A plant that packs cut vegetables cores its bell peppers by hand. The work is wet and repetitive, and staff for it are hard to find. The plant needs a robotic pepper coring machine that one person can feed from crates. Peppers arrive loose and lie any way round. Each must lose its stalk and seed core, have its shoulder slice cut free and be quartered, then leave in a food bin. Peppers that are missed must come round again without being handled.

The machine stands in a chilled, wet hall and is hosed down every day. The maker is a stainless sheet-metal machine builder. Its laser bed takes 4 × 2 m, and the budget allows one simple mould at most.

| Need | Target or limit |
|---|---|
| Output | at least 2,200 peppers an hour |
| Peppers | 60 to 115 mm across, 70 to 145 mm tall, up to 0.35 kg |
| Coring tool | 45 mm outside diameter at first; 30 to 55 mm must fit later |
| Space, doors shut | 6.0 × 2.5 m, 3.0 m high |
| Edge over which crates are tipped | at most 750 mm high |
| Mass | at most 2,200 kg |
| Supplies | 400 V three-phase, 10 kW; air at 6 bar; site vacuum on 50 mm hoses |
| Hygiene | EN 1672-2, daily hosing |
| Guarding | ISO 13857: no moving tool within an arm's reach (850 mm) |
| Volume | 20 machines a year |
| Works cost | at most €150,000 |

The designer's answer:

**One pepper every 1.6 seconds**

2,200 an hour leaves 3,600/2,200 = 1.64 s a pepper. I list what coring takes. A probe comes down 100 mm at 500 mm/s (0.2 s), a drill goes up and back 150 mm at 400 mm/s (0.75 s), and the probe lifts (0.2 s). That makes 1.15 s. Pushing the fruit through a knife takes another 0.8 s for 200 mm each way. A single station needs 1.95 s before it is even loaded, so it fails.

A rotary table lets loading, drilling and quartering overlap. With one holder per station, indexing (0.8 s) plus drilling still takes 1.95 s. With two holders per station the same 1.95 s yields two peppers, so the table gets four pairs, on a radius of 387 mm. If I put its estimated 42 kg at that radius, the inertia is 6.3 kg m². Turning 90° in 0.8 s at no more than 180°/s takes 10.5 rad/s², or 66 N m. The bought servo actuator gives 140.

**Stem down, drill from below**

Height varies by 75 mm between peppers. If they stood stem up, the stem end would move by that much. Stem down, it always rests on the fixed deck, and seeds and juice fall away from the flesh. The stalk hangs through a 40 mm curved slot in the deck.

The drill is a 45 mm tube of hardened 420 steel. It rises 105 mm above the deck, and the site vacuum draws the core down through the hollow spindle. A 300 W motor geared 3:1 by toothed belt gives 1,000 rpm and 0.95 × 3 = 2.9 N m. The deck's hole is 58 mm, so a 55 mm drill passes. A 60 mm pepper would barely bridge that hole, so two acetal rests narrow it to 48 mm. They unbolt for the larger drills.

Two geared acetal jaws centre each fruit. Their 120° notches close from 120 mm to about 56 mm in 18° of swing. The actuator's 4 N m, shared by two jaws on a 115 mm lever, gives 4/(2 × 0.115) = 17 N each. The probe adds 80 N: a 32 mm piston at 1 bar.

On the way to the quartering station a fixed blade, 26 mm above the deck, passes under the jaws and frees the shoulder slice. A pusher then drives the fruit through a star of two halved blades with 450 N. If one blade took it all, each 3 × 2 mm end tab would carry 225 N on a 6 mm lever: 1,350/3 = 450 MPa. Hardened 420 stands that once; 304 would yield. Fatigue at the tabs' 1 mm corners is still to be calculated.

**Reaching belt and table from the roof**

A six-axis arm could tip the pepper upright by itself, but it would swing its own motors at every pick. A delta robot hangs from the roof and carries little moving mass. It can't tip anything, so I add a small tilt servo below its turning flange. The tilt axis hangs 100 mm under the platform. A 145 mm pepper held at its middle then stands 11 mm clear of the rod ends.

The arms are 330 mm long and the rods 930 mm. At the far holder the platform is 1,070 mm below the shoulders, and one arm swings to 71° below level. With 850 mm rods it would need 94°, past its 85° limit.

Gripping and release take 0.4 s, which leaves 0.6 s for each move of about 0.9 m: 4 × 0.9/0.6² = 10 m/s². Straight up, with gravity, some 4.2 kg asks for 83 N. On one 330 mm arm that is about 27 N m. Tripled by guess for rod slant and the arm's own inertia, it is 82 N m. A 1 kW servo gives 90 N m steadily through 31:1, too little to spare on a guess: the torque over a whole cycle has to be worked out. Spring brakes hold the arms when power goes.

The gripper must hold 0.35 × (9.8 + 10) = 7 N. Even if its 30 N is shared between both fingers, friction of 0.4 (to be measured on wet fruit) holds 12 N. The turn servo stands in the robot's tub and drives through a telescopic cardan shaft. Its drive is limited to 12.5 N m, half the shaft's rating.

The rods are 16 × 0.5 mm stainless tube. Buckling load is π²EI/L² = 9.87 × 193,000 × 732/930² = 1,600 N. Twelve rod ends a machine make 240 a year, too few for an injection mould, so they are sintered in PA12 with turned acetal cups that run without grease. The one mould goes to the ribbed silicone fingers.

**From a heap to single fruit**

A 660 mm hopper rim suits tipping, but the picking belt runs at 1,034 mm. A smooth belt at 20° would make the machine 6.4 m long. A cleated belt at 35° keeps it to 5.3 m. At 0.25 m/s its 11 cleat rows deliver about 3,100 rows an hour. All belts top out at that speed, so the incline is slowed to 0.18 m/s, still over 2,200 rows an hour, and a separate gap belt spreads the fruit. Its two guides leave 186 mm, so a 145 mm pepper passes whichever way it lies. Small ones can pass side by side.

A 3D camera under a hood finds each pepper, and the belt's encoder tracks it to the robot. Missed fruit slides down a chute to a narrow side belt, which returns it to the incline. Whether it slides freely at the chute's 20° needs a trial. Behind the wall's face this belt's guard has room for only 780 mm before the picking belt's bearing, 70 mm short of an arm's reach. It therefore starts 70 mm in front of the face: 780 + 70 = 850 mm.

The main conveyor's far side plate would be 4.4 m long in one piece, beyond the laser bed. I split both sides where incline and picking belt meet, and bolt the overlap. The side belt's plates are 3.9 m and stay whole.

**Sheet, tube and water**

At 20 machines a year press tools would weigh on the €150,000 works cost, so almost everything in 304 is laser-cut, bent, sawn, turned and TIG welded. The doors, wall panels and cabinet covers make about 10 m² of skin. Each extra millimetre would add some 80 kg, so they are 2 mm on a welded frame.

Roof beams form a triangle round the robot, not a star across its middle, so the dome lifts off upward for service. The shoulder motors sit in welded pods. A 2 mm shim ring round each 2.5 mm gasket limits the squeeze to a fifth.

Under the base rails a gap of about 150 mm would let an arm reach the drill units, less than 600 mm away. Skirts of 4 mm sheet are therefore welded under rails and posts. Slotted strips bolted to them end 15 mm above the floor, too low for a hand to pass but open enough to drain. They shift 15 mm up or down to follow the floor, and come off for cleaning.

Drives fill a gasketed cabinet in the far wall. Robot cables run under the roof beams, up into the tub and down ducts to the pods. Corer cables lie in trays under the deck. The tilt cable and gripper air follow an arm and a rod, then coil under the platform so that the flange can turn. Two 50 mm suction hoses run to ports in the rear wall.

The frame is welded first. Once a weldment has cooled, the 5 mm vents in its box sections are welded shut, or hosing would fill them. The conveyors are built on one side plate, closed with the other and set in place. The corer is built on its own legs, lifted 170 mm over the door sill and bolted down; it comes out the same way once its cables and hoses, the doors, the chute's wall panel and the product chute are off. The robot head goes up under the roof, then arms, hand and rods. Cabinet, panels, doors and hoods follow.

**What is met and what isn't**

- Output: to be tested. The station times fit 3.27 s a pair, but the robot's margin is thin: a 0.9 m move in 0.6 s peaks at 3 m/s, and at 580°/s an arm's end reaches 3.3 m/s. Arm speeds along the path must be calculated before release. The incline has 3% of its rows to spare; if more stay empty, it must run faster.
- Peppers: holders and gripper (50 to 135 mm) take every width, and 145 mm fruit stands 25 mm under the raised probe. A 70 mm pepper held at its middle drops about 25 mm into its holder, because the fingers must stay above the jaws; how it lands is to be tested. Fruit standing stem up needs turning by 180°, but from above the tilt gives 100°; a pick from the side must be worked out. Grip while drilling is to be tested: the jaws are light, and the feed can push with 600 N against the probe's 80 N. Its thrust on the fruit must be capped below those 80 N, and the drill's 2.9 N m checked against the jaws' grip.
- Coring tool: met at 45 mm. Smaller sizes need 45 mm shanks, and larger ones a wider socket; all are still to be drawn. The 50 and 55 mm sizes are missed so far: with the same 2.5 mm wall they cut cores of 45 and 50 mm, too wide for the spindle's 40 mm bore. With the rests off for the 50 and 55 mm drills, 60 mm peppers are poorly supported.
- Space: met, 5.31 × 2.19 × 2.66 m over bin, feet and dome, within 6.0 × 2.5 × 3.0 m.
- Tipping edge: met, 660 mm of 750.
- Mass: estimated at 1,830 kg of 2,200; to be weighed.
- Supplies: met. Motors total 7.25 kW and the 24 V supply 0.48 kW, which leaves 2.3 kW for losses. Valves run at 6 bar, and the ports take 50 mm hoses.
- Hygiene: EN 1672-2 isn't shown. Its risk assessment must cover bolted liners and socket screws near food, and the drill slides, table drive, guard locks and stop button need a water rating. Hosing is to be tested. The vents in the box sections are welded shut.
- Guarding: missed so far. Only the controller keeps the platform off the cabinet; one arm run alone to its end would leave the safe zone. The side belt's tunnel is 850 mm long, and skirts close the gap under the base rails. Doors and bin are interlocked.
- Volume: the tooling suits 20 a year without press tools, with one mould and two spinning forms for the dome and the pod lids. Shop hours aren't worked out.
- Works cost: not costed; quotes and those hours must be totalled against €150,000 before release. One robot, bought actuators, flat sheet and sintered rod ends serve it.

Two more faults stay open. The core is as wide as the 40 mm bore it must pass, so it may stick: the drill's edge must cut narrower. The pusher stops 4 mm above the blades' lower edge, so pieces may cling until the next pepper. It needs a longer stroke; its slots allow 10 mm.

The model that follows has neither these two changes nor those listed here yet. The first in the list holds up its release; the last two can wait for the larger drills.

1. Add a safety-rated check of all three arms' positions together, which cuts the torque before the platform leaves its zone; a limit on each arm alone won't do. The stopping distance has to be worked out, and the drives may cost more.
2. Test whether 45 and 50 mm cores pass the site's 50 mm hoses, then widen spindles, bearings, suction mouths and wall ports to suit.
3. Ask the buyer whether 60 mm peppers need the larger drills at all: 55 mm leaves (60 − 55)/2 = 2.5 mm a side.

design.py (build123d, millimetres) builds the pieces and their assembly, and ends with product, the parts list, where each made piece names the folder of its shop programs. Its other words: bodies: what moves as one, the first standing still; joins: how the copies of a body hold; joints: a tree, each at 0 in the pose drawn; stops: copies that meet at the end of a range; loops: pins that close a linkage; couples: gears, screws, belts and cables; springs: their two ends; cables: drawn only; order: each copy with the way it comes from, and how far; show: about six seconds of the product at work; yearly: how many are made in a year; spec: the ratings, loads, sizes and flows of such a product; turn: leaves its place by turning; drives: what moves each axis; tools: tool points with their payload. Part 1 of 5:

FILE: design.py
"""Robotic bell pepper coring cell: hopper, belts and camera hood, and a cell with a delta robot over a rotary corer."""

import math
from functools import cache, wraps

from build123d import *


def sin(a):
    return math.sin(math.radians(a))


def cos(a):
    return math.cos(math.radians(a))


def tan(a):
    return math.tan(math.radians(a))


def ring(r, count, start=0, centre=(0, 0)):
    return [(centre[0] + r * cos(start + k * 360 / count), centre[1] + r * sin(start + k * 360 / count)) for k in range(count)]


def grid(us, vs):
    return [(u, v) for u in us for v in vs]


def both(size, centre=0):
    return (centre - size, centre + size)


# ---- Main sizes. x runs with the belts from the cell's feed face, y from the middle of the cell, z from the floor.
CELL_L, CELL_W, CELL_H = 1670, 2050, 2600
FEED_Y = 340  # middle of the feed belts
ROBOT_X, ROBOT_Y = CELL_L / 2, 180
LUG_Z, LUG_R, LUG_ANGLES = 2485, 340, (90, 210, 330)  # the robot's three lugs
PITCH = {3: 0.5, 4: 0.7, 5: 0.8, 6: 1, 8: 1.25, 10: 1.5, 12: 1.75, 16: 2, 24: 3}  # ISO metric coarse
CLEAR = {3: 3.4, 4: 4.5, 5: 5.5, 6: 6.6, 8: 9, 10: 11, 12: 13.5}  # ISO 273 medium
STEEL, BLADE, ALU, ALU_SHEET, ACETAL = "stainless steel 304", "stainless steel 420", "aluminium 6061-T6", "aluminium 5052-H32", "acetal (POM)"
BLASTED, BELT_BLUE, LINER_BLUE, DARK_BLUE, PANE = "stainless steel", "#2a6cff plastic", "#5b6fd6 plastic", "#2b2a9a plastic", "clear #3f6f9f"

# ---- Cell
POST, POST_T, BACK_T, POST_Z, RECESS, FOOT_AT = 160, 4, 5, 115, (60, 90), 55
SIDE_L, END_L = CELL_L - 2 * POST, CELL_W - 2 * POST
SILL_Z, LINTEL_Z, ROOF_Z, BAND_T, BAND_BACK = 425, 2150, 2585, 3, 70
RAIL, RAIL_AT = 100, (85, 215)  # base rails stand on edge: depth and height of their middle
SKIRT_T, SKIRT_END, SKIRT_LOW, STRIP_Z, STRIP_BOLT, STRIP_SHIFT = 4, 88, 45, (15, 85), 62, 15  # skirts under the base rails, and the strips that are set to the floor
RIM, BEAM, BEAM_SKEW, BEAM_Y, APEX, ROBOT_PAD_T = (60, 100), (50, 100), 22.5, 650, 32, 20
RIM_IN = BAND_BACK + BAND_T + RIM[0]
BEAM_L = (BEAM_Y - BEAM[0] / 2 + CELL_W / 2 - RIM_IN) / cos(BEAM_SKEW)
BEAM_OFF = APEX * cos(BEAM_SKEW) + (ROBOT_Y + CELL_W / 2 - RIM_IN) * sin(BEAM_SKEW)  # from the robot's axis
SPOKE_L = (ROBOT_X - RIM_IN) / cos(BEAM_SKEW) - BEAM_OFF - BEAM[0] / 2
FLOOR_X, FLOOR_Z, CORER_LEGS, LEG_BOLTS, PAD_T = (490, 1440), 270, (-800, -230), both(48), 10  # floor beams and what stands on them
DOOR_Z, DOOR_H, DOOR_W, DOOR_DEEP, SKIN, PIVOT = 430, 1714.7, 667, 30, 2, (20, 17)
DOOR_X, DOOR_OPEN, KNOB = DOOR_W / 2 + 2, 110, (46, 1092)
PIVOT_X = DOOR_X + DOOR_W / 2 - PIVOT[0]
PIVOT_BLOCK, LOCK_H, LOCK_SCREWS = 8, 30, grid(both(80), [DOOR_DEEP + 16])
ARMATURE_X, ARMATURE_L, ARMATURE_H, ARMATURE_BOLTS = 52, 80, 20, grid(both(28), [DOOR_DEEP - 10])
PANE_T, PANE_CLIP, PANE_LAP, STUD_IN = 5, 68, 34, 17
DOOR_PANE, DOOR_PANE_Z, FEED_PANE, FEED_PANE_AT = (574, 638, 185), 1500, (468, 404, 110), (-569, 1606)  # wide, high, half the side studs' pitch
PROUD, PANEL_DEEP, PANEL_BOLTS, MULLION, MULLION_Y, PANEL_GAP = 15, 45, grid([16], (600, 1975)), (70, 50), -235, 16
TUNNEL, RETURN_PORT, CHUTE_PORT = ((60, 620), (895, 1330)), ((-172, 30), (650, 971)), ((-690, -270), (640, 830))
SCREEN_Y, SCREEN_SIDE, SCREEN = (-805, -350), [(-PROUD - 6, 1360), (-42, 1360), (-187, 1085), (-PROUD - 7.5, 954)], (330, 250)
SCREEN_BOLTS, SCREEN_SCREWS = grid((-790, -365), (990, 1320)), grid(both(150), both(112))
BOX_Y, BOX_SIDE, LID_Z, LID_DEEP = (-812, -322), [(-153, 872), (-PROUD, 938), (-PROUD, 365), (-153, 365)], (370, 848), 22
SEAT_T, GASKET_T, GASKET_W, SQUEEZED = 6, 3, 12, 2  # the frame under a lid, and its foam: free, wide, and squeezed by a third
BOX_BOLTS, LOCKS, STOP_AT = grid((-760, -374), (500, 740)), grid([-757], (432, 790)), (-105, -515)
VALVE_SCREWS, BOX_OPENING, EARTH_AT = grid((-700, -434), [620]), -349, (-420, 640)
PORT, WIDE_PORT, SCREEN_PORT, BOX_PORT, HOOD_PORT, BELT_PORT = 32, 76, (-577, 1120), (-567, 760), (690, 1600), (700, 560)  # cable holes in the panels
BIN, SHELF_BOLTS = ((CELL_L + PROUD + 4, 1900), (-940, -260), (520, 730)), grid((-830, -660, -480, -300), [495])
BIN_DIVIDER, BIN_HOOD_Z, BIN_HOOD_BOLTS = -824, (734, 760, 855, 885), grid((-780, -540, -300), [872])  # the hood's hem, eave, ridge and flange
BIN_SWITCH, BIN_SWITCH_BOLTS, BIN_TAG_X, BIN_TAG_BOLTS = (-234, 690), grid([0], both(20)), 1730, grid(both(12), [0])
CABINET_Z, CABINET_D, PLATE_D, PLATE_T = (SILL_Z - SKIN, LINTEL_Z + SKIN), (65, 220), 195, 6
PLATE_X, PLATE_BOLTS, SWITCH_AT = (45, 610), grid((90, 560), (760, 1900)), (-170, 1000)
COVER_LOCKS, COVER_LAP = grid(both(DOOR_W / 2 - 22), (160, 860, 1560)), 34
ENTRY, ENTRY_SCREWS = [(18 * k - 45, v) for v in (-9, 9) for k in range(6)], grid(both(68), [0])  # a cable entry plate's holes
ENTRY_D, TOP_ENTRY, LOW_ENTRIES, TERMINALS = 150, -420, (-230, 130, 420), 10
TRAY_FLOOR, TRAY_W, HOSE_BORE, SUCTION_PORTS = 250, 130, 50, grid((150, 330), [520])

# ---- Feed section. Its y runs from the middle of the feed belts
SIDE_T, INCLINE_HALF, PICK_HALF, BELT_W, BELT_T, DRUM_D, DRUM_L, SHAFT_D = 6, 272, 266, 460, 2, 100, 470, 25
INCLINE, INCLINE_L, HEAD = 35, 1410, (-2030, 1118)
TAIL = (HEAD[0] - INCLINE_L * cos(INCLINE), HEAD[1] - INCLINE_L * sin(INCLINE))
SLOPE = Pos(TAIL[0], 0, TAIL[1]) * Rot(Y=-INCLINE)  # x up the incline from the tail drum, z square to the belt
INCLINE_EDGES, INCLINE_SLOTS, INCLINE_SPACERS = (-70, 55), [(430, 560), (640, 740), (1215, 1290)], (250, 700, 1150)
BELT_Z, GAP_X, GAP_L, GAP_RISE, PICK_DRUMS = 982, -1942, 584, 4.5, (-1253, 820)  # the gap belt climbs, so that peppers drop onto the pick belt
GAP_SLOPE = Pos(GAP_X, 0, BELT_Z) * Rot(Y=-GAP_RISE)
CLEATS, CLEAT_AT, CLEAT_H, CLEAT_Y = 11, 280, 26, both(38)
PICK_X, PICK_Z, HEAD_PLATE = (-1850, 875, 1130), (935, 1100), ((-2100, -1795), 1205)
PICK_SLOTS, PICK_SLOT_Z = [(-1780, -1705), (-1600, -1395), (-1325, -1110), (-960, -530), (-420, -60), (80, 430)], 1025
GAP_SPACERS, PICK_SPACERS, PICK_SKID, SPLICE_BOLTS = (122, 470), (-1040, -475, 10, 700), -580, grid([-1820], (950, 985))
SPACER_D, BED_T = 25, 3
SPACER_UP = DRUM_D / 2 - BED_T - SPACER_D / 2
RETURN_Y, RETURN_HALF, RETURN_Z, RETURN_DRUMS, RETURN_EDGE, RETURN_BELT = -417, 92, 722, (-2590, 1200), 62, 142
RETURN_SLOTS, RETURN_SLOT_Z = [(-2105 + 490 * k, -1735 + 490 * k) for k in range(4)] + [(-145, 225)], 736
RETURN_SPACERS, RETURN_SKIDS, RETURN_STAYS, RAIL_TOP = (-2440, -1675, -1185, -695, 350, 1080), (-2105, -665), (-1950, -1090, -245, 700), 830
RETURN_GUARD, RETURN_GUARD_BOLTS = ((-85, 765), 968), grid((80, 380, 640), [985])
STAND_X, STAND_HALF, LEG, LEG_Z, STAND_Z, BRACE, BRACE_Z, TIES = (-2476, -312), 318, 70, 120, 660, 80, 340, (-1850, -1080)
OUTRIGGER, UPPER_Y, UPPER_Z, KNEE_X, RISERS = -567, 215, 835, -2187, (-1700, -400)
RISER_Z, PROP_BOLTS, LUG_Z_UP, LUG_T, RETURN_BOLTS = 955, both(16), 700, 10, both(18)
BEARING_BOLTS, MOTOR_SCREWS = grid(both(35), both(35)), grid(both(34), both(34))
HOPPER_RIM, HOPPER_THROAT, HOPPER_END = ((-3405, -2950), 235, 660), (-3170, 125, 392), (-2925, 564)
HOPPER_LINER, LINER_T, LINER_BOLTS = [(-3150, 15, 4), (-2928, 184, 4), (-2952, 285, 4), (-2972, 285, 4), (-3190, 76, 4)], 4, [(-3120, 80), (-3010, 180)]  # x, and up the wall
HEEL_X, HEEL_W = -3225, 240
GUARD_R, GUARD_ARC, GUARD_BOLTS, TAKE_UP = 118, (141, 325), grid([-25], both(42)), (215, INCLINE_HALF + 19)
GUIDE_Y, GUIDE_T, GUIDE_UP, GUIDE_END, SPOUT, STAY = 224, 5, (56, 175), 1330, (385, 672), (5, 20)
GUIDES = {-1: (765, (930, 975), (800, 1290)), 1: (404, (480, 930, 975), (430, 850, 1290))}  # start, stays, liner screws
HOPPER_STAYS = {"Long": (-3075, 555), "Short": (-2975, 600)}  # where each meets the hopper's wall
HOOD_SLOPE, HOOD_LAP_Z, HEAD_KNOB = 10, 1087, (-1815, 1187)
HOOD_X, HOOD_TOP, HOOD_HALF, HOOD_EDGE, HOOD_BOLTS = (-2098, -1224), 1522, 268, 77, (-1760, -1270)
BOOTH_X, BOOTH_TOP, BOOTH_HALF, BOOTH_EDGE, BOOTH_LOW, BOOTH_BOLTS = (-1220, -22), 1715, 445, 75, 1133, (-1152, -90)
NOSE_X, NOSE_HALF, NOSE_SLOPE, NOSE_CHIN, NOSE_OPEN, HINGE_Y = (-2470, -2102), 269, 36, -2390, 195, both(130)
HATCH_X, HATCH_Z, HATCH_DROP, HATCH_GRIP, FRAME_T = (-1735, -1283), 1140, 24, -1440, 5
BOOTH_HATCHES, BOOTH_HATCH_Z, BOOTH_GRIPS = [(-1165, -650), (-647, -132)], 1195, (-790, -495)
HOOD_PANE = [(-1612, 1186, 20), (-1314, 1186, 10), (-1314, 1478, 20), (-1342, 1500, 20), (-1672, 1440, 10), (-1672, 1246, 20)]
HOOD_STUDS = [(-1490, 1203), (-1331, 1275), (-1331, 1405), (-1490, 1455), (-1655, 1395), (-1655, 1275)]
CAMERA_AT, LAMP_X, CAMERA_T, BOOTH_ARCH = (-480, 1690), both(130), 5, 1750

# ---- Corer, from the table's axis and the floor
TABLE_AT, DECK_Z, TABLE_Z, TABLE_R, HOLDER = (1020, -480), (980, 990), (994, 1002), 465, (115, 370)
DRILLS, KNIVES, POCKET_D = grid([-HOLDER[1]], both(HOLDER[0])), grid([HOLDER[1]], both(HOLDER[0])), 124
LEGS = grid([x - TABLE_AT[0] for x in FLOOR_X], [y - TABLE_AT[1] for y in CORER_LEGS])
INDEX_BOLTS, HUB_BOLTS = grid(both(75), both(75)), ring(48, 8, 22.5)
PILLARS, BRIDGE_Z, BRIDGE_T, RAM_BOLTS, UNION_BOLTS = grid(both(458), both(195)), 1260, 12, grid(both(16.25), both(16.25)), grid(both(24), [0])
MODULE, TEETH, JAW_BACK, JAW_Z, JAW_T, JAW_SWING = 3, 16, 115, 22, 12, 18
JAW_PIVOT = MODULE * TEETH / 2
VANE_SCREWS, SQUARE, STALK_W = grid([-JAW_PIVOT], both(37, -JAW_BACK)), 12, 40
DRILL_D, DRILL_TIP, DRILL_STROKE, SHELF_Z, TRAY_Z, CARRIAGE_X, SLIDE_X = 45, 945, 150, 745, 637, -48, -120
DRILL_HOLE, REST_BORE, REST_T, REST_FLANGE, REST_BOLT = 58, DRILL_D + 3, 3, (52, 18), [(41, 0)]
BAR_Z, CARRIAGE_BOLTS, HOUSING_BOLTS = (480, 880), grid(both(30), (680, 720)), ring(38, 4, 45)
SPIN_X, SPIN_BOLTS, PULLEY_TEETH, PULLEY_Z, SOCKET_Z = 110, ring(35, 4, 45, (110, 0)), (48, 16), (714, 730), (800, 825)
RAM_REST, PROBE_STROKE, PUSH_STROKE, PROBE_H, PUSHER_H, PUSHER_SLOT = 1160, 115, 200, 32, 79, (10, 38)
ROD_THREAD, TOOL_THREAD, TRAY_T = 28, 21, 3
KNIFE_BOLTS, KNIFE_T, KNIFE_EDGE, CROSS_AT, CROSS_Z = ring(73, 4, 45), 2, 988, Pos(-365, -345) * Rot(Z=28), 1016  # the cross blade passes under the jaws
OUT_CHUTE, OUT_BOLTS_AT = ((295, 865), (700, 650), 200), grid((315, 365), both(218))

# ---- Delta robot, from the shoulders' level
SHOULDER_Z, ARM_ANGLES = LUG_Z - 243, (0, 120, 240)
SHOULDER_R, ARM_L, ROD_L, PLATFORM_R, ROD_GAP = 200, 330, 930, 75, 110
ARM_DOWN, ARM_RANGE = 5, (-40, 85)
ELBOW = (SHOULDER_R + ARM_L * cos(ARM_DOWN), -ARM_L * sin(ARM_DOWN))
PLATFORM_Z = ELBOW[1] - math.sqrt(ROD_L**2 - (ELBOW[0] - PLATFORM_R) ** 2)
TUB_D, TUB_FLOOR, TUB_WALL, TUB_Z = 594, 12, 3, (140, 290)
LID_RING, LID_BOLTS, DOME_R, DOME_H, DOME_T = (560, 630), ring(305, 18, 10), 275, 115, 1.5
SHIM_T, SEAL_T, ROBOT_LUG_T = 2, 2.5, 15  # a shim ring round each gasket stops the squeeze at a fifth
ARM_W, ARM_HUB, BRACKET_T, GEAR_OUT = 36, 14, 15, 30  # GEAR_OUT: from a gearbox's flange to its output face
BRACKET_Y = -ARM_W / 2 - GEAR_OUT
GEAR_PILOT, GEAR_BOLTS, GEAR_L, OUT_D, OUT_BOLTS = 90, ring(54, 8, 22.5), 87, 63, ring(25, 8)[1:]  # size 090 flange, ISO 9409-1-50-7-M6
MOTOR_BOLTS, SHOULDER_RATIO, TURN_RATIO, SHOULDER_STACK, TURN_STACK = ring(45, 4, 45), 31, 20, 120, 95
POD_D, POD_L, POD_SCREWS, DUCT, DUCT_Y = 168, 290, ring(93, 6, 30), (24, 1.5), BRACKET_Y - 37
BALL_D, STUD_REACH, ROD_D, ROD_WALL, ROD_SEAT, EYE = 20, 18, 16, 0.5, 38, (15, 56)  # EYE: the spring's hook, from the ball
PLATFORM_T, COVER_SCREWS, TOOL_BOLTS = 22, ring(23, 3, 0), ring(15.75, 4)  # ISO 9409-1-31.5-4-M5
CARDAN_TOP, CARDAN_LOW, TUBE_L = 70, 57, 625  # the crosses: over the shoulders, over the platform
CARDAN_L, CARDAN_SPAN = CARDAN_TOP - PLATFORM_Z - CARDAN_LOW, (660, 1190)
FLANGE_Z, TILT_Z, TILT_T, TILT_BOLTS, WRIST_COIL = -23, -100, 5, ring(16, 4, 45), (72, 31, -16)
GRIP_TOP, GRIP_H, GRIP_OPEN, GRIP_SHUT, FINGER_L, GRIP_BOLTS = 40, 26, 135, 50, 120, grid(both(10), both(14))
FINGER_HOLES, PEPPER_REACH = [(7, -10), (19, -10)], 150
TUB_ENTRY_ANGLE, TUB_ENTRY_R = 33, 235
TUB_ENTRY = Rot(Z=TUB_ENTRY_ANGLE) * Pos(TUB_ENTRY_R, 0) * Rot(Z=-90)
BOARD_AT, BOARD_SIZE, BOARD_T, BOARD_UP, BOARD_HOLES = (-170, 40), (90, 60), 1.6, 8, grid(both(40), both(25))
BOARD_IN, BOARD_OUT, CLAMP_Z = (-18, -22), grid((-24, -8, 8, 24), [22]), 11  # middles and tops of its terminals

# ---- Features. Each works along an axis; its outlines and points are (y, z) for "x", (x, z) for "y" and (x, y) for "z".
X, Y, Z = Vector(1, 0, 0), Vector(0, 1, 0), Vector(0, 0, 1)
AXES = {"x": X, "y": Y, "z": Z}
ORIGIN = [(0, 0)]
PIECES, MAKERS, HOLES = {}, {}, {}
_holes = []


def spot(axis, at, p):
    return Vector({"x": (at, p[0], p[1]), "y": (p[0], at, p[1]), "z": (p[0], p[1], at)}[axis])


def plane(axis, at):
    return {"x": Plane.YZ.offset(at), "y": Plane.XZ.offset(-at), "z": Plane.XY.offset(at)}[axis]


def toward(at, z, x=None):
    """The place at that point whose z points that way."""
    return Location(Plane(at, x_dir=x, z_dir=z))


def outline(*corners):
    """A sketch through the corners; a third number rounds its corner."""
    with BuildSketch(mode=Mode.PRIVATE) as s:
        Polygon(*[c[:2] for c in corners], align=None)
        for u, v, r in (c for c in corners if len(c) > 2 and c[2]):
            fillet(s.vertices().sort_by_distance((u, v, 0))[0], r)
    return s.sketch


def rect(u0, u1, v0, v1, r=0):
    return outline((u0, v0, r), (u1, v0, r), (u1, v1, r), (u0, v1, r))


def slots(width, *ends):
    """A sketch of round-ended slots, each from centre to centre."""
    with BuildSketch(mode=Mode.PRIVATE) as s:
        for a, b in ends:
            SlotCenterPoint(((a[0] + b[0]) / 2, (a[1] + b[1]) / 2), b, width)
    return s.sketch


def circles(d, points):
    with BuildSketch(mode=Mode.PRIVATE) as s:
        with Locations(*points):
            Circle(d / 2)
    return s.sketch


def pad(axis, sketch, a, b, mode=Mode.ADD):
    extrude(plane(axis, a) * sketch, amount=abs(b - a), dir=AXES[axis] * (b - a), mode=mode)


def cut(axis, sketch, a, b):
    pad(axis, sketch, a, b, Mode.SUBTRACT)


def block(x, y, z, r=0, mode=Mode.ADD):
    pad("z", rect(*x, *y, r), *z, mode)


def boss(axis, d, a, b, points=ORIGIN):
    pad(axis, circles(d, points), a, b)


def bore(axis, d, a, b, points=ORIGIN, **more):
    """Holes from a to b, noted for the drill."""
    cut(axis, circles(d, points), a, b)
    _holes.extend(dict(at=spot(axis, a, p), along=(AXES[axis] * (b - a)).normalized(), d=d, depth=abs(b - a), **more) for p in points)


def tapped(axis, d, a, b, points=ORIGIN, blind=False):
    """Threads from a to b; a blind one is drilled three pitches deeper."""
    bore(axis, d, a, b, points, tap=True, blind=blind)
    if blind:
        cut(axis, circles(d - PITCH[d], points), b, b + math.copysign(3 * PITCH[d], b - a))


def bore_at(place, d, depth, **more):
    """A slanted hole, down the place's z."""
    extrude(place * circles(d, ORIGIN), amount=-depth, mode=Mode.SUBTRACT)
    _holes.append(dict(at=place.position, along=-Plane(place).z_dir, d=d, depth=depth, **more))


def tapped_at(place, d, depth, blind=False, **more):
    bore_at(place, d, depth, tap=True, blind=blind, **more)
    if blind:
        extrude(place * circles(d - PITCH[d], ORIGIN), amount=-depth - 3 * PITCH[d], mode=Mode.SUBTRACT)


def threaded(axis, d, a, b, point=(0, 0), pitch=None):
    """A threaded shank from a to b."""
    boss(axis, d, a, b, [point])
    _holes.append(dict(at=spot(axis, a, point), along=(AXES[axis] * (b - a)).normalized(), d=d, depth=abs(b - a), male=True, pitch=pitch))


def turned(*corners, mode=Mode.ADD):
    """Revolves the outline (r, z) about z."""
    revolve(Plane.XZ * outline(*corners), Axis.Z, mode=mode)


def pipe(axis, d, wall, a, b):
    boss(axis, d, a, b)
    cut(axis, circles(d - 2 * wall, ORIGIN), a, b)


def box_tube(w, h, wall, length, start=(0, 0), end=(0, 0)):
    """Box section along x from 0, w along y and h along z; each end is sawn at (mitre, bevel)."""
    pad("x", rect(-w / 2, w / 2, -h / 2, h / 2, 2 * wall), -w - h, length + w + h)
    cut("x", rect(wall - w / 2, w / 2 - wall, wall - h / 2, h / 2 - wall, wall), -w - h, length + w + h)
    for x, (mitre, bevel), keep in ((0, start, Keep.TOP), (length, end, Keep.BOTTOM)):
        split(bisect_by=Plane((x, 0, 0), z_dir=(1, -tan(mitre), -tan(bevel))), keep=keep)


def fold(t, into, *flats, r=None):
    """Bent sheet. Each flat is a list of corners on the drawn face, and is bent from the first flat that it shares an edge with.
    The metal lies on the side `into` of the first flat."""
    r, flats, bends = r or t, [[Vector(p) for p in f] for f in flats], []
    edges = lambda f: list(zip(f, f[1:] + f[:1]))
    normal = lambda f: sum((a.cross(b) for a, b in edges(f)), Vector()).normalized()
    on = lambda p, a, b: (p - a).cross((b - a).normalized()).length < 1e-3

    def trimmed(f, p, u):
        kept = []
        for a, b in edges(f):
            da, db = (a - p).dot(u), (b - p).dot(u)
            kept += [a] * (da <= 0) + ([a + (b - a) * (da / (da - db))] if da * db < 0 else [])
        return kept

    if normal(flats[0]).dot(Vector(into)) > 0:
        flats[0].reverse()
    for j in range(1, len(flats)):
        i, a, b, c, d = next((i, a, b, c, d) for i in range(j) for a, b in edges(flats[i]) for c, d in edges(flats[j]) if on(c, a, b) and on(d, a, b) and (c + d - a * 2).dot(c + d - b * 2) < 0)
        if (b - a).dot(d - c) > 0:
            flats[j].reverse()
        bends.append((i, j, a, (b - a).normalized()))
    normals, zones = [normal(f) for f in flats], []
    for i, j, a, e in bends:
        u, v = e.cross(normals[i]), e.cross(normals[j])
        angle, outer = u.get_angle(v), v.dot(normals[i]) < 0
        back = (r + t * outer) * tan(angle / 2)
        flats[i], flats[j] = trimmed(flats[i], a - u * back, u), trimmed(flats[j], a + v * back, -v)
        zones.append((i, j, a - u * back, a + v * back, e, angle, outer))
    solids = [Solid.extrude(Face(Wire.make_polygon(f)), n * -t) for f, n in zip(flats, normals)]
    for i, j, p, q, e, angle, outer in zones:
        runs = [[(c - s).dot(e) for c in flats[k] if on(c, s, s + e)] for k, s in ((i, p), (j, q))]
        a, b, n = p + e * max(map(min, runs)), p + e * min(map(max, runs)), normals[i]
        hinge = Axis(p - n * (r + t), -e) if outer else Axis(p + n * r, e)
        solids.append(Solid.revolve(Face(Wire.make_polygon([a, b, b - n * t, a - n * t])), angle, hinge.reverse()))
    add(solids[0].fuse(*solids[1:], tol=1e-4).clean())


def folded(axis, t, into, section, a, b, r=None):
    """Bent sheet of one section, from a to b."""
    fold(t, into, *[[spot(axis, a, p), spot(axis, b, p), spot(axis, b, q), spot(axis, a, q)] for p, q in zip(section, section[1:])], r=r)


def tray(w, h, depth, t):
    """A panel with its face on y = 0, centred in x, standing on z = 0, and four flanges toward +y."""
    corners = [Vector(-w / 2, 0, 0), Vector(w / 2, 0, 0), Vector(w / 2, 0, h), Vector(-w / 2, 0, h)]
    inset = lambda a, b: a + (b - a).normalized() * 2.5 * t
    flanges = [[inset(a, b), inset(b, a), inset(b, a) + Y * depth, inset(a, b) + Y * depth] for a, b in zip(corners, corners[1:] + corners[:1])]
    fold(t, Y, corners, *flanges)


def piece(name, **facts):
    """Lists the function's piece in the product, with the threads that it draws."""

    def listed(make):
        @cache
        @wraps(make)
        def build():
            _holes.clear()
            part = make()
            HOLES[name] = list(_holes)
            threads = [{"male": "male" in h, "d": h["d"], "pitch": h.get("pitch") or PITCH[h["d"]], "from": h["at"], "to": h["at"] + h["along"] * h["depth"]} for h in _holes if "tap" in h or "male" in h]
            PIECES[name].update({"threads": threads} if threads else {})
            return part

        PIECES[name], MAKERS[name] = facts, build
        build.name = name
        return build

    return listed


def made(name, material=STEEL, finish=BLASTED, **facts):
    return piece(name, folder=name.lower().replace(" ", "_").replace("-", "_"), material=material, finish=finish, **facts)


def bought(name, what, finish=BLASTED, **facts):
    return piece(name, bought=what, finish=finish, **facts)


# ---- Standard parts, all A2 stainless. Screws on what turns or shakes are set with food-grade thread locker
HEX = {5: (8, 3.5), 6: (10, 4), 8: (13, 5.3), 10: (16, 6.4), 12: (18, 7.5)}  # ISO 4017: across flats, head
CAP = {3: 5.5, 4: 7, 5: 8.5, 6: 10, 8: 13}  # ISO 4762: head
FLANGE, THIN_NUT = {5: 11.8, 6: 14.2}, 5  # DIN 6921: flange; ISO 4035 M10: height
NUT = {5: (8, 4.7), 6: (10, 5.2), 8: (13, 6.8), 10: (16, 8.4), 12: (18, 10.8), 16: (24, 14.8), 24: (36, 21.5)}  # ISO 4032: across flats, height


def hexagon(flats):
    return outline(*ring(flats / 2 / cos(30), 6))


@cache
def bolt(d, length):
    @bought(f"Bolt M{d}x{length}", f"ISO4017 M{d}x{length}", material=STEEL)
    def make():
        with BuildPart() as p:
            pad("z", hexagon(HEX[d][0]), 0, HEX[d][1])
            boss("z", d, 0, -length)
        return p.part

    return make


@cache
def flange_bolt(d, length):
    @bought(f"Flange bolt M{d}x{length}", f"hexagon flange bolt DIN 6921 M{d}x{length}", material=STEEL)
    def make():
        with BuildPart() as p:
            boss("z", FLANGE[d], 0, 1)
            pad("z", hexagon(HEX[d][0]), 1, d + 0.5)
            threaded("z", d, 0, -length)
        return p.part

    return make


@cache
def screw(d, length):
    @bought(f"Screw M{d}x{length}", f"ISO4762 M{d}x{length}", material=STEEL)
    def make():
        with BuildPart() as p:
            boss("z", CAP[d], 0, d)
            cut("z", hexagon(0.8 * d), d, d / 2)
            boss("z", d, 0, -length)
        return p.part

    return make


@cache
def set_screw(d, length):
    @bought(f"Set screw M{d}x{length}", f"ISO4026 M{d}x{length}", material=STEEL)
    def make():
        with BuildPart() as p:
            boss("z", d, 0, -length)
            cut("z", hexagon(d / 2), 0, -d / 2)
        return p.part

    return make


@cache
def nut(d):
    @bought(f"Nut M{d}", f"ISO4032 M{d}", material=STEEL)
    def make():
        with BuildPart() as p:
            pad("z", hexagon(NUT[d][0]), 0, NUT[d][1])
            cut("z", circles(d, ORIGIN), 0, NUT[d][1])
        return p.part

    return make


@bought("Lock nut M10", "ISO4035 M10", material=STEEL)
def make_lock_nut():
    with BuildPart() as p:
        pad("z", hexagon(NUT[10][0]), 0, THIN_NUT)
        cut("z", circles(10, ORIGIN), 0, THIN_NUT)
    return p.part


@cache
def dowel(d, length):
    @bought(f"Dowel {d}x{length}", f"ISO2338 {d}x{length}", material=STEEL)
    def make():
        with BuildPart() as p:
            turned((0, 0), (d / 2 - 0.5, 0), (d / 2, 0.5), (d / 2, length - 0.5), (d / 2 - 0.5, length), (0, length))
        return p.part

    return make


@cache
def bearing(number, inside, land, outside, width):
    """The inner and the outer ring of a sealed ball bearing."""

    def race(name, d, big):
        @bought(f"Bearing {number} {name}", f"BEARING {number}" if inside <= 25 else f"ball bearing {number}-2RS, stainless")
        def make():
            with BuildPart() as p:
                pipe("z", big, (big - d) / 2, 0, width)
            return p.part

        return make

    return race("inner", inside, land), race("outer", land + 0.2, outside)


# ---- Cell frame
@made("Post shell")
def make_post_shell():
    a, b = RECESS
    with BuildPart() as p:
        folded("z", POST_T, X, [(0, POST - BACK_T), (0, b), (a, b), (b, a), (b, 0), (POST - BACK_T, 0)], 0, CELL_H - POST_T - POST_Z, r=5)
    return p.part


@made("Post back")
def make_post_back():
    with BuildPart() as p:
        folded("z", BACK_T, -Y, [(0, POST), (POST, POST), (POST, 0)], 0, CELL_H - POST_T - POST_Z, r=6)
        for axis in "xy":
            tapped(axis, 5, POST, POST - BACK_T, [(u, z - POST_Z) for u, z in PANEL_BOLTS])
    return p.part


@made("Post cap")
def make_post_cap():
    a, b = RECESS
    with BuildPart() as p:
        pad("z", outline((0, POST, 2), (0, b, 9), (a, b, 5), (b, a, 5), (b, 0, 9), (POST, 0, 2), (POST, POST, 11)), 0, POST_T)
    return p.part


@made("Post foot plate")
def make_post_foot_plate():
    with BuildPart() as p:
        pad("z", outline((0, POST, 2), (0, 50, 10), (50, 0, 10), (POST, 0, 2), (POST, POST, 11)), -15, 0)
        tapped("z", 24, 0, -15, [(FOOT_AT, FOOT_AT)])
        bore("z", 16, 0, -15, [(125, 125)])  # drain
    return p.part


@bought("Cell foot", "levelling foot M24 x 240, disc 250, stainless", grams=4700)
def make_cell_foot():
    with BuildPart() as p:
        turned((0, 0), (125, 0), (125, 8, 3), (22, 12), (18, 26), (0, 26))
        threaded("z", 24, 26, 250)
    return p.part


def band(length, doors=False):
    """Lintel, slope and the set-back wall over it."""
    with BuildPart() as p:
        folded("x", BAND_T, Z, [(65, 0), (0, 0), (0, 63), (BAND_BACK, 135), (BAND_BACK, ROOF_Z - LINTEL_Z), (BAND_BACK - 28, ROOF_Z - LINTEL_Z)], *both(length / 2), r=4)
        if doors:
            bore("z", CLEAR[8], 0, BAND_T, grid(both(PIVOT_X), [PIVOT[1]]))
            bore("z", CLEAR[5], 0, BAND_T, LOCK_SCREWS)
    return p.part


def sill(length, doors=False):
    with BuildPart() as p:
        folded("x", BAND_T, -Z, [(65, 0), (0, 0), (0, -82), (68, -150)], *both(length / 2), r=4)
        if doors:
            bore("z", CLEAR[8], 0, -BAND_T, grid(both(PIVOT_X), [PIVOT[1]]))
            bore("z", CLEAR[5], 0, -BAND_T, LOCK_SCREWS)
    return p.part


def tube(name, w, h, wall, length, start=(0, 0), end=(0, 0), taps=(), vent=True):
    """A sawn box section, vented for welding; the vent is welded shut once it has cooled. taps: thread, axis, side, points."""

    @made(name)
    def make():
        with BuildPart() as p:
            box_tube(w, h, wall, length, start, end)
            if vent:
                bore("z", 5, -h / 2, wall - h / 2, [(length / 2, 0)])
            for d, axis, side, points in taps:
                face = side * (w if axis == "y" else h) / 2
                tapped(axis, d, face, face - side * wall, points)
        return p.part

    make.stock = dict(section=dict(type="box", w=w, h=h, wall=wall, r=2 * wall), length=length, start=start, end=end)
    return make


def of_length(name, shape, length, doors=False):
    return made(name)(lambda: shape(length, doors))


make_side_band, make_end_band = of_length("Side band", band, SIDE_L), of_length("End band", band, END_L)
make_side_sill, make_end_sill = of_length("Side sill", sill, SIDE_L), of_length("End sill", sill, END_L)
make_door_band, make_door_sill = of_length("Door band", band, SIDE_L, True), of_length("Door sill", sill, SIDE_L, True)
make_side_rail, make_end_rail = tube("Side rail", RAIL, RAIL, 4, SIDE_L), tube("End rail", RAIL, RAIL, 4, END_L)
make_side_rim, make_end_rim = tube("Side rim", *RIM, 4, SIDE_L), tube("End rim", *RIM, 4, END_L)
make_cross_beam = tube("Cross beam", *BEAM, 4, CELL_L - 2 * RIM_IN)
make_left_beam = tube("Left beam", *BEAM, 4, BEAM_L, (BEAM_SKEW, 0), (BEAM_SKEW, 0))
make_right_beam = tube("Right beam", *BEAM, 4, BEAM_L, (-BEAM_SKEW, 0), (-BEAM_SKEW, 0))
make_left_spoke = tube("Left spoke", *BEAM, 4, SPOKE_L, end=(BEAM_SKEW, 0))
make_right_spoke = tube("Right spoke", *BEAM, 4, SPOKE_L, end=(-BEAM_SKEW, 0))
make_far_spoke = tube("Far spoke", *BEAM, 4, CELL_W / 2 - RIM_IN - BEAM_Y - BEAM[0] / 2)
make_mullion = tube("Mullion", *MULLION, 5, LINTEL_Z - SILL_Z, taps=[(5, "y", side, [(z - SILL_Z, MULLION[1] / 2 - u) for u, z in PANEL_BOLTS]) for side in both(1)])
FLOOR_L = 2 * (CELL_W / 2 - RAIL_AT[0] - RAIL / 2 / cos(45) + FLOOR_Z - 25 - RAIL_AT[1])
make_floor_beam = tube("Floor beam", 100, 50, 4, FLOOR_L, (0, -45), (0, 45))


@made("Floor pad")
def make_floor_pad():
    with BuildPart() as p:
        block(both(40), both(64), (0, PAD_T), 8)
        tapped("z", 8, PAD_T, 0, grid([0], LEG_BOLTS))
    return p.part


def skirt_bolts(length):
    return grid((50 - length / 2, 0, length / 2 - 50), [STRIP_BOLT])


def skirt(length, doors=False):
    """Closes the gap under a base rail and on under its posts, inside their feet."""
    half, end, plate = length / 2, length / 2 + POST - SKIRT_END, POST_Z - 15
    top = RAIL_AT[1] - (RAIL / 2 - 8) / cos(45) - 8  # the rail's rounded edge
    with BuildPart() as p:
        pad("y", outline((-end, SKIRT_LOW), (end, SKIRT_LOW), (end, plate), (half, plate), (half, top), (-half, top), (-half, plate), (-end, plate)), *both(SKIRT_T / 2))
        tapped("y", 5, *both(SKIRT_T / 2), skirt_bolts(length))
    return p.part


def skirt_strip(length, doors=False):
    with BuildPart() as p:
        pad("y", rect(*both(length / 2 + POST - SKIRT_END), *STRIP_Z), -SKIN, 0)
        cut("y", slots(CLEAR[5], *[grid([x], both(STRIP_SHIFT, z)) for x, z in skirt_bolts(length)]), -SKIN, 0)
    return p.part


make_side_skirt, make_end_skirt = of_length("Side skirt", skirt, SIDE_L), of_length("End skirt", skirt, END_L)
make_side_strip, make_end_strip = of_length("Side skirt strip", skirt_strip, SIDE_L), of_length("End skirt strip", skirt_strip, END_L)


@made("Cable tray")
def make_cable_tray():
    end, w = FLOOR_L / 2 + TRAY_FLOOR - FLOOR_Z + 25, TRAY_W / 2
    tabs = [[(-w + 8, s * end, 0), (w - 8, s * end, 0), (w - 8, s * (end + 22), 22), (-w + 8, s * (end + 22), 22)] for s in both(1)]
    walls = [[(s * w, 10 - end, 0), (s * w, end - 10, 0), (s * w, end - 10, 35), (s * w, 10 - end, 35)] for s in both(1)]
    with BuildPart() as p:
        fold(SKIN, Z, [(-w, -end, 0), (w, -end, 0), (w, end, 0), (-w, end, 0)], *walls, *tabs)
        cut("z", slots(24, *[grid([x], both(50, y)) for x in both(28) for y in range(-800, 801, 160)]), 0, SKIN)
    return p.part


@made("Robot pad")
def make_robot_pad():
    with BuildPart() as p:
        pad("z", outline((LUG_R - 20, -24, 12), (480, -50, 8), (480, 50, 8), (LUG_R - 20, 24, 12)), 0, ROBOT_PAD_T)
        bore("z", CLEAR[12], ROBOT_PAD_T, 0, [(LUG_R, 0)], drilled=True)
    return p.part


# ---- Doors, panels and windows
def pane_outline(size, inset=0):
    """Centred, with its two corners toward -u clipped."""
    w, h, clip = size[0] / 2 - inset, size[1] / 2 - inset, PANE_CLIP - 0.6 * inset
    return [(w, -h, 10), (w, h, 10), (clip - w, h, 20), (-w, h - clip, 20), (-w, clip - h, 20), (clip - w, -h, 20)]


def pane_studs(size):
    return grid([0], both(size[1] / 2 - STUD_IN)) + grid(both(size[0] / 2 - STUD_IN), both(size[2]))


def moved(points, u, v, flip=1):
    return [(u + flip * p[0], v + p[1], *p[2:]) for p in points]


def pane(name, corners, studs):
    @made(name, "PC", PANE)
    def make():
        with BuildPart() as p:
            pad("z", outline(*corners), 0, PANE_T)
            bore("z", 6.5, PANE_T, 0, studs)
        return p.part

    return make


make_door_pane = pane("Door pane", pane_outline(DOOR_PANE), pane_studs(DOOR_PANE))
make_feed_pane = pane("Feed pane", pane_outline(FEED_PANE), pane_studs(FEED_PANE))


def window(size, u, z, flip):
    cut("y", outline(*moved(pane_outline(size, PANE_LAP), u, z, flip)), 0, SKIN)
    bore("y", CLEAR[5], 0, SKIN, moved(pane_studs(size), u, z, flip))


def door(name, side):
    """side: -1 is hinged on the left."""

    @made(name)
    def make():
        with BuildPart() as p:
            tray(DOOR_W, DOOR_H, DOOR_DEEP, SKIN)
            for z, way in ((0, 1), (DOOR_H, -1)):
                bore("z", 12, z, z + way * SKIN, [(side * (DOOR_W / 2 - PIVOT[0]), PIVOT[1])], ream=True)
                bore("z", CLEAR[5], z, z + way * SKIN, moved(ARMATURE_BOLTS, side * (ARMATURE_X - DOOR_X), 0))
            window(DOOR_PANE, 0, DOOR_PANE_Z - DOOR_Z, -side)
            if side > 0:
                bore("y", CLEAR[6], 0, SKIN, [(KNOB[0] - DOOR_X, KNOB[1] - DOOR_Z)])
        return p.part

    return make


make_left_door, make_right_door = door("Left door", -1), door("Right door", 1)
DOORS = {-1: make_left_door, 1: make_right_door}


@made("Door corner")
def make_door_corner():  # welded to face and flanges, it takes the door's weight
    with BuildPart() as p:
        pad("z", rect(*both(PIVOT[0] - 2 * SKIN), 2 * SKIN - PIVOT[1], DOOR_DEEP - PIVOT[1], 2), 0, 8)
        bore("z", 13, 0, 8)
    return p.part


@made("Pivot block")
def make_pivot_block():
    with BuildPart() as p:
        block(both(20), both(10), (0, PIVOT_BLOCK), 3)
        tapped("z", 8, PIVOT_BLOCK, 0)
    return p.part


@made("Door bush", ACETAL, BELT_BLUE)
def make_door_bush():
    with BuildPart() as p:
        turned((3.1, 0), (11, 0), (11, 5), (6.045, 5), (6.045, 9), (5.5, 9.5), (3.1, 9.5))
    return p.part


@bought("Door pivot", "pivot screw M8 x 22 with plain point 6 x 11, stainless", grams=13)
def make_door_pivot():
    with BuildPart() as p:
        pad("z", hexagon(HEX[8][0]), 0, HEX[8][1])
        threaded("z", 8, 0, -PIVOT_BLOCK - BAND_T)
        turned(*moved([(0, 0), (3, 0), (3, -10), (2, -11), (0, -11)], 0, -PIVOT_BLOCK - BAND_T))
    return p.part


@made("Knob")
def make_knob():
    with BuildPart() as p:
        turned((0, 0), (9, 0), (9, 16), (14, 21), (14, 30, 4), (0, 30))
        tapped("z", 6, 0, 14, blind=True)
    return p.part


@bought("Guard lock", "magnetic guard lock for double doors, 24 V, 2 x 500 N, coded, two channels", "black plastic", grams=600)
def make_guard_lock():
    with BuildPart() as p:
        block(both(100), (DOOR_DEEP, DOOR_DEEP + 32), (-LOCK_H, 0), 3)
        bore("z", CLEAR[5], 0, -LOCK_H, LOCK_SCREWS)
    return p.part


@bought("Lock armature", "coded armature for a magnetic guard lock, nickel-plated iron", grams=240)
def make_lock_armature():
    with BuildPart() as p:
        block(both(ARMATURE_L / 2), (DOOR_DEEP - ARMATURE_H, DOOR_DEEP), both(ARMATURE_H / 2), 2)
        tapped("z", 5, *both(ARMATURE_H / 2), ARMATURE_BOLTS)
    return p.part


def panel(y0, y1):
    """A wall panel between two uprights; its x runs from y0 to y1 of its wall."""
    add(Pos((y0 + y1) / 2, 0, DOOR_Z) * blank_panel(y1 - y0))
    for u, way in ((y0, 1), (y1, -1)):
        bore("x", CLEAR[5], u, u + way * SKIN, moved(PANEL_BOLTS, PROUD, 0))


def blank_panel(width):
    with BuildPart() as p:
        tray(width, DOOR_H, PANEL_DEEP, SKIN)
    return p.part


def port(y, z, flip=1):
    cut("y", rect(*sorted(flip * v for v in y), *z, 10), 0, SKIN)


TUNNEL_SPAN = (-END_L / 2, -MULLION_Y - MULLION[0] / 2 - PANEL_GAP)
SCREEN_SPAN = (-MULLION_Y + MULLION[0] / 2, END_L / 2)
CHUTE_SPAN, REAR_SPAN, REAR_PANE_Y = (-END_L / 2, -MULLION[0] / 2), (MULLION[0] / 2, END_L / 2), -450


@made("Tunnel panel")
def make_tunnel_panel():
    (a, b), (_, high) = TUNNEL
    (c, _), (_, over) = RETURN_PORT
    with BuildPart() as p:
        panel(*TUNNEL_SPAN)
        cut("y", outline((-b, 0), (-c, 0), (-c, over, 10), (-a, over, 10), (-a, high, 10), (-b, high, 10)), 0, PANEL_DEEP)
        bore("y", PORT, 0, SKIN, moved([HOOD_PORT, BELT_PORT], 0, 0, -1))
    return p.part


@made("Apron")
def make_apron():  # closes the tunnel panel under the belts
    (a, b), (low, _) = TUNNEL
    (c, d), (under, _) = RETURN_PORT
    with BuildPart() as p:
        pad("y", outline((2 - b, SILL_Z), (-c - 2, SILL_Z), (-c - 2, under, 4), (-d, under, 10), (-d, low, 4), (2 - b, low, 4)), 8, 11)
    return p.part


@made("Screen panel")
def make_screen_panel():
    with BuildPart() as p:
        panel(*SCREEN_SPAN)
        window(FEED_PANE, -FEED_PANE_AT[0], FEED_PANE_AT[1], -1)
        bore("y", CLEAR[6], 0, SKIN, moved(SCREEN_BOLTS, 0, 0, -1))
        bore("y", CLEAR[5], 0, SKIN, moved(BOX_BOLTS + VALVE_SCREWS, 0, 0, -1))
        bore("y", PORT, 0, SKIN, moved([SCREEN_PORT], 0, 0, -1))
        bore("y", WIDE_PORT, 0, SKIN, moved([BOX_PORT], 0, 0, -1))
    return p.part


@made("Chute panel")
def make_chute_panel():
    with BuildPart() as p:
        panel(*CHUTE_SPAN)
        window(DOOR_PANE, REAR_PANE_Y, DOOR_PANE_Z, 1)
        port(*CHUTE_PORT)
        bore("y", CLEAR[5], 0, SKIN, SHELF_BOLTS + BIN_HOOD_BOLTS + moved(BIN_SWITCH_BOLTS, *BIN_SWITCH))
        bore("y", 16, 0, SKIN, [BIN_SWITCH])
    return p.part


@made("Rear panel")
def make_rear_panel():
    with BuildPart() as p:
        panel(*REAR_SPAN)
        bore("y", HOSE_BORE, 0, SKIN, SUCTION_PORTS)
    return p.part


@made("Suction port")
def make_suction_port():  # takes a hose of 50 bore on either side of the wall
    with BuildPart() as p:
        pipe("z", HOSE_BORE, SKIN, -45, 45)
    return p.part


def round_tube(name, d, wall, length, **facts):
    @made(name, **facts)
    def make():
        with BuildPart() as p:
            pipe("z", d, wall, 0, length)
        return p.part

    make.section = dict(type="tube", d=d, wall=wall)
    return make


make_panel_spacer, make_lock_sleeve = round_tube("Panel spacer", 12, 3, PANEL_GAP), round_tube("Lock sleeve", 20, 6, LID_DEEP - SKIN + SQUEEZED)


@cache
def grommet(hole):
    @bought(f"Grommet {hole}", f"cable grommet for a {hole} hole in 2 mm sheet", "black rubber", material="rubber EPDM")
    def make():
        r = hole / 2
        with BuildPart() as p:
            turned((r - 3, -2), (r + 3, -2), (r + 3, 0), (r, 0), (r, SKIN), (r + 3, SKIN), (r + 1, SKIN + 2), (r - 3, SKIN + 2))
        return p.part

    return make


# ---- Screen, control box and bin
def flat(name, axis, corners, a, b, **facts):
    """A plain plate."""

    @made(name, **facts)
    def make():
        with BuildPart() as p:
            pad(axis, outline(*corners), a, b)
        return p.part

    return make


SCREEN_FACE = Plane(
    ((SCREEN_SIDE[1][0] + SCREEN_SIDE[2][0]) / 2, sum(SCREEN_Y) / 2, (SCREEN_SIDE[1][1] + SCREEN_SIDE[2][1]) / 2),
    x_dir=-Y, z_dir=(SCREEN_SIDE[2][1] - SCREEN_SIDE[1][1], 0, SCREEN_SIDE[1][0] - SCREEN_SIDE[2][0]),
).location
ROOF_SLOPE = (BOX_SIDE[1][1] - BOX_SIDE[0][1]) / (BOX_SIDE[1][0] - BOX_SIDE[0][0])
STOP_FACE = toward((*STOP_AT, BOX_SIDE[0][1] + (STOP_AT[0] - BOX_SIDE[0][0]) * ROOF_SLOPE), (-ROOF_SLOPE, 0, 1), Y)


@made("Screen housing")
def make_screen_housing():
    with BuildPart() as p:
        folded("y", SKIN, -Z, SCREEN_SIDE, SCREEN_Y[0] + SKIN, SCREEN_Y[1] - SKIN)
        extrude(SCREEN_FACE * rect(*both(136), *both(100), 4), amount=-SKIN, mode=Mode.SUBTRACT)
        for u, v in SCREEN_SCREWS:
            bore_at(SCREEN_FACE * Pos(u, v), CLEAR[4], SKIN)
    return p.part


make_screen_cheek = flat("Screen cheek", "y", [(-PROUD, 1360), (*SCREEN_SIDE[1], 4), (*SCREEN_SIDE[2], 4), (-PROUD, 948)], 0, SKIN)


@made("Screen back")
def make_screen_back():
    with BuildPart() as p:
        pad("x", rect(SCREEN_Y[0] + SKIN, SCREEN_Y[1] - SKIN, 948, 1360), -PROUD - SEAT_T, -PROUD)
        cut("x", rect(SCREEN_Y[0] + 28, SCREEN_Y[1] - 28, 975, 1335, 8), -PROUD - SEAT_T, -PROUD)
        tapped("x", 6, -PROUD, -PROUD - SEAT_T, SCREEN_BOLTS)
    return p.part


@bought("Touchscreen", "15 inch touch panel 24 V 30 W, IP69K front", "#c3d2f2 plastic", grams=3200)
def make_touchscreen():
    with BuildPart() as p:
        block(both(SCREEN[0] / 2), both(SCREEN[1] / 2), (0, 9), 8)
        block(both(152), both(114), (8.5, 9), mode=Mode.SUBTRACT)
        block(both(135), both(99), (-32, 0), 4)
        boss("z", 18, -32, -40)  # socket
        tapped("z", 4, 0, 7.5, SCREEN_SCREWS)
    return p.part


@made("Control box")
def make_control_box():
    with BuildPart() as p:
        folded("y", SKIN, -Z, BOX_SIDE, BOX_Y[0] + SKIN, BOX_Y[1] - SKIN)
        bore("x", CLEAR[5], -PROUD, -PROUD - SKIN, BOX_BOLTS + VALVE_SCREWS)
        bore("x", 96, -PROUD, -PROUD - SKIN, [BOX_PORT])
        bore_at(STOP_FACE, 22.3, SKIN)
    return p.part


make_box_cheek = flat("Box cheek", "y", [BOX_SIDE[0], (*BOX_SIDE[1], 4), (*BOX_SIDE[2], 4), BOX_SIDE[3]], 0, SKIN)


@made("Box front")
def make_box_front():
    x = BOX_SIDE[0][0]
    with BuildPart() as p:
        pad("x", rect(*BOX_Y, BOX_SIDE[3][1], BOX_SIDE[0][1]), x - SEAT_T, x)
        cut("x", outline((-785, 470, 8), (-735, 470, 8), (-735, 395, 8), (BOX_OPENING, 395, 8), (BOX_OPENING, 832, 8), (-785, 832, 4), (-785, 812, 4), (-735, 812, 8), (-735, 765, 8), (-785, 765, 8)), x - SEAT_T, x)
        tapped("x", 6, x - SEAT_T, x, LOCKS)
    return p.part


@made("Box lid")
def make_box_lid():
    with BuildPart() as p:
        tray(BOX_Y[1] - BOX_Y[0] - 8, LID_Z[1] - LID_Z[0], LID_DEEP, SKIN)
        bore("y", CLEAR[6], 0, SKIN, moved(LOCKS, sum(BOX_Y) / 2, -LID_Z[0], -1))
    return p.part


LID_EDGE, LID_BACK = sum(BOX_Y) / 2 - BOX_OPENING, LID_DEEP + SQUEEZED + SEAT_T
make_lid_hook = flat("Lid hook", "z", moved([(1, SKIN), (21, SKIN), (21, LID_BACK + 10, 4), (-8, LID_BACK + 10, 2), (-8, LID_BACK + 1), (-4, LID_BACK), (1, LID_BACK)], LID_EDGE, 0), -2, 2)


def lid_gasket(name, w, h):
    """Under the edges of a lid's flanges; it lies on y = 0, toward the lid."""

    @bought(name, f"EPDM foam gasket {GASKET_W} x {GASKET_T}, self-adhesive, joined to a frame", "black rubber", material="foam")
    def make():
        with BuildPart() as p:
            pad("y", rect(*both(w / 2 + 1.5), -1.5, h + 1.5, 3), 0, -GASKET_T)
            cut("y", rect(*both(w / 2 + 1.5 - GASKET_W), GASKET_W - 1.5, h + 1.5 - GASKET_W, 3), 0, -GASKET_T)
        return p.part

    return make


make_box_gasket, make_cover_gasket = lid_gasket("Box gasket", BOX_Y[1] - BOX_Y[0] - 8, LID_Z[1] - LID_Z[0]), lid_gasket("Cover gasket", DOOR_W, DOOR_H)


@bought("Lid lock", "hygienic screw lock M6 with sealing washer, stainless", grams=30)
def make_lid_lock():
    with BuildPart() as p:
        turned((0, 0), (13, 0), (13, 2), (8, 7, 2), (0, 7))
        pad("z", hexagon(10), 7, 12)
        threaded("z", 6, 0, -30)
    return p.part


STOP_BUTTON = "emergency stop button 22 mm, 2 NC contacts"


@bought("Stop button", STOP_BUTTON, "#d42a20 plastic", grams=30)
def make_stop_button():
    with BuildPart() as p:
        turned((0, 6), (14, 6), (14, 24), (21, 26), (21, 36, 5), (0, 40))
        threaded("z", 22, 6, -14, pitch=1)
    return p.part


@bought("Stop collar", STOP_BUTTON, "#f0c020 plastic", grams=8)
def make_stop_collar():
    with BuildPart() as p:
        turned((11.1, 0), (24, 0), (22, 6), (11.1, 6))
    return p.part


@bought("Stop contacts", STOP_BUTTON, "black plastic", grams=35)
def make_stop_contacts():
    with BuildPart() as p:
        block(both(18), both(15), (-SKIN - 44, -SKIN), 3)
        bore("z", 22, -SKIN, -SKIN - 15, tap=True, pitch=1)
    return p.part


@bought("Valve terminal", "valve terminal 24 V, 14 valves, with filter, regulators and dump valve, 6 bar", "anodised aluminium", grams=3500)
def make_valve_terminal():
    x = -PROUD - SKIN
    with BuildPart() as p:
        block((x - 8, x), (-712, -422), (570, 670))
        block((x - 85, x - 8), (-685, -449), (570, 670), 4)
        boss("z", 50, 570, 450, [(x - 50, -480)])
        bore("x", CLEAR[5], x - 8, x, VALVE_SCREWS)
    return p.part


@made("Bin shelf")
def make_bin_shelf():
    x, z = CELL_L + PROUD, BIN[2][0]
    with BuildPart() as p:
        folded("y", 3, X, [(x, z - 85), (x, z), (BIN[0][1] - 15, z)], BIN[1][0] + 40, BIN[1][1] - 10, r=4)
        bore("x", CLEAR[5], x, x + 3, SHELF_BOLTS)
    return p.part


@bought("Bin", "open-fronted food bin 680 x 210 x 210 with a divider, HDPE", "#4640a8 plastic", material="HDPE", grams=1500)
def make_bin():
    with BuildPart() as p:
        block(*BIN, 18)
        block(*[(a + 4, b - 4) for a, b in BIN[:2]], (BIN[2][0] + 4, BIN[2][1]), 14, Mode.SUBTRACT)
        cut("x", rect(BIN[1][0] + 240, BIN[1][1] - 5, 640, BIN[2][1] + 20, 10), BIN[0][0], BIN[0][0] + 45)  # the open side takes the chute
        block((BIN[0][0] + 4, BIN[0][1] - 4), both(2, BIN_DIVIDER), (BIN[2][0] + 4, BIN[2][1]))
        bore("y", CLEAR[5], BIN[1][1], BIN[1][1] - 4, moved(BIN_TAG_BOLTS, BIN_TAG_X, BIN_SWITCH[1]))
    return p.part

@made("Bin hood")
def make_bin_hood():  # with the bin under it, it keeps hands out of the chute
    x0, x1, y0, y1 = CELL_L + PROUD, BIN[0][1] - SKIN, BIN_DIVIDER + SKIN / 2, BIN[1][1] - SKIN
    hem, eave, ridge, top = BIN_HOOD_Z
    roof = lambda x: ridge + (eave - ridge) * (x - x0) / (x1 - x0)
    a, b = x0 + 6, x1 - 6
    cheeks = [[(a, y, roof(a)), (b, y, roof(b)), (b, y, hem), (a, y, hem)] for y in (y0, y1)]
    ends = [[(x, y0 + 6, roof(x)), (x, y1 - 6, roof(x)), (x, y1 - 6, z), (x, y0 + 6, z)] for x, z in ((x0, top), (x1, hem))]
    with BuildPart() as p:
        fold(SKIN, Z, [(x0, y0, ridge), (x1, y0, eave), (x1, y1, eave), (x0, y1, ridge)], *cheeks, *ends)
        bore("x", CLEAR[5], x0, x0 + SKIN, BIN_HOOD_BOLTS)
    return p.part


@bought("Bin switch", "coded safety switch 24 V, two channels, IP69K", "#f0c020 plastic", grams=110)
def make_bin_switch():
    with BuildPart() as p:
        pad("x", rect(*both(12), *both(28), 3), 0, 60)
        tapped("x", 5, 0, 10, BIN_SWITCH_BOLTS)
    return p.part


@bought("Bin tag", "coded tag for a safety switch, IP69K", "#f0c020 plastic", grams=15)
def make_bin_tag():
    with BuildPart() as p:
        pad("y", rect(*both(20), *both(12), 3), 0, 10)
        tapped("y", 5, 0, 10, BIN_TAG_BOLTS)
    return p.part


# ---- Drive cabinet in the far wall. Each device: wide, high, deep
def device(name, what, size, grams, finish="dark grey plastic"):
    w, h, deep = size

    @bought(name, what, finish, grams=grams)
    def make():
        with BuildPart() as p:
            block(both(w / 2), (-3, 0), both(h / 2 + 26))
            block(both(w / 2), (-deep, -3), both(h / 2), 2)
            block(both(w / 2 - 4), (6 - deep, 26 - deep), both(h / 2 + TERMINALS))
            bore("y", CLEAR[5], -3, 0, grid([0], both(h / 2 + 18)))
        return p.part

    make.size = size
    return make


make_servo_drive = device("Servo drive", "servo drive 400 V 1 kW, 3.3 A, 9.6 A peak, safe torque off", (65, 180, 140), 1900)
make_small_drive = device("Small drive", "three-axis servo drive 48 V, 10 A each, 25 A peak, safe torque off", (65, 150, 110), 800)
make_inverter = device("Inverter", "frequency inverter 400 V 0.4 kW 1.5 A, safe torque off", (72, 128, 130), 1100)
make_controller = device("Controller", "motion and vision controller 24 V 60 W with fieldbus I/O", (260, 120, 110), 2200)
make_safety_controller = device("Safety controller", "safety controller 24 V with contactor outputs", (90, 110, 110), 500, "#f0c020 plastic")
make_power_supply = device("Power supply", "power supply 400 V to 24 V 20 A and 48 V 20 A, an electronic fuse on each outlet", (160, 125, 125), 2800, "anodised aluminium")
make_mains_unit = device("Mains unit", "main switch 400 V 25 A with 20 A breaker, a breaker for each drive, contactors and earth bar", (220, 130, 110), 2400, "light grey plastic")
DEVICES = {
    **{name: (make_servo_drive, -540 + 80 * k, 1700) for k, name in enumerate(("arm 1", "arm 2", "arm 3", "turn"))},
    **{name: (make_servo_drive, -500 + 80 * k, 1000) for k, name in enumerate(("table", "drill feed 1", "drill feed 2"))},
    **{name: (make_inverter, 260 + 90 * k, 1000) for k, name in enumerate(("pick belt", "gap belt", "incline", "return belt"))},
    "48 V drives": (make_small_drive, -220, 1350), "controller": (make_controller, 190, 1350), "safety": (make_safety_controller, 440, 1350),
    "supply": (make_power_supply, 190, 1700), "mains": (make_mains_unit, *SWITCH_AT),
}


def device_screws(make, x, z):
    return grid([x], both(make.size[1] / 2 + 18, z))


@made("Cabinet")
def make_cabinet():
    h = CABINET_Z[1] - CABINET_Z[0]
    with BuildPart() as p:
        tray(SIDE_L, h, CABINET_D[1] - CABINET_D[0], SKIN)
        for x, z, way in [(TOP_ENTRY, h, -1)] + [(x, 0, 1) for x in LOW_ENTRIES]:
            cut("z", rect(*both(57, -x), *both(20, CABINET_D[1] - ENTRY_D), 6), z, z + way * SKIN)
            bore("z", CLEAR[5], z, z + way * SKIN, moved(ENTRY_SCREWS, -x, CABINET_D[1] - ENTRY_D))
    return p.part


@made("Plate boss")
def make_plate_boss():
    with BuildPart() as p:
        boss("z", 30, 0, CABINET_D[1] - SKIN - PLATE_D - PLATE_T)
        tapped("z", 8, 0, CABINET_D[1] - SKIN - PLATE_D - PLATE_T)
    return p.part
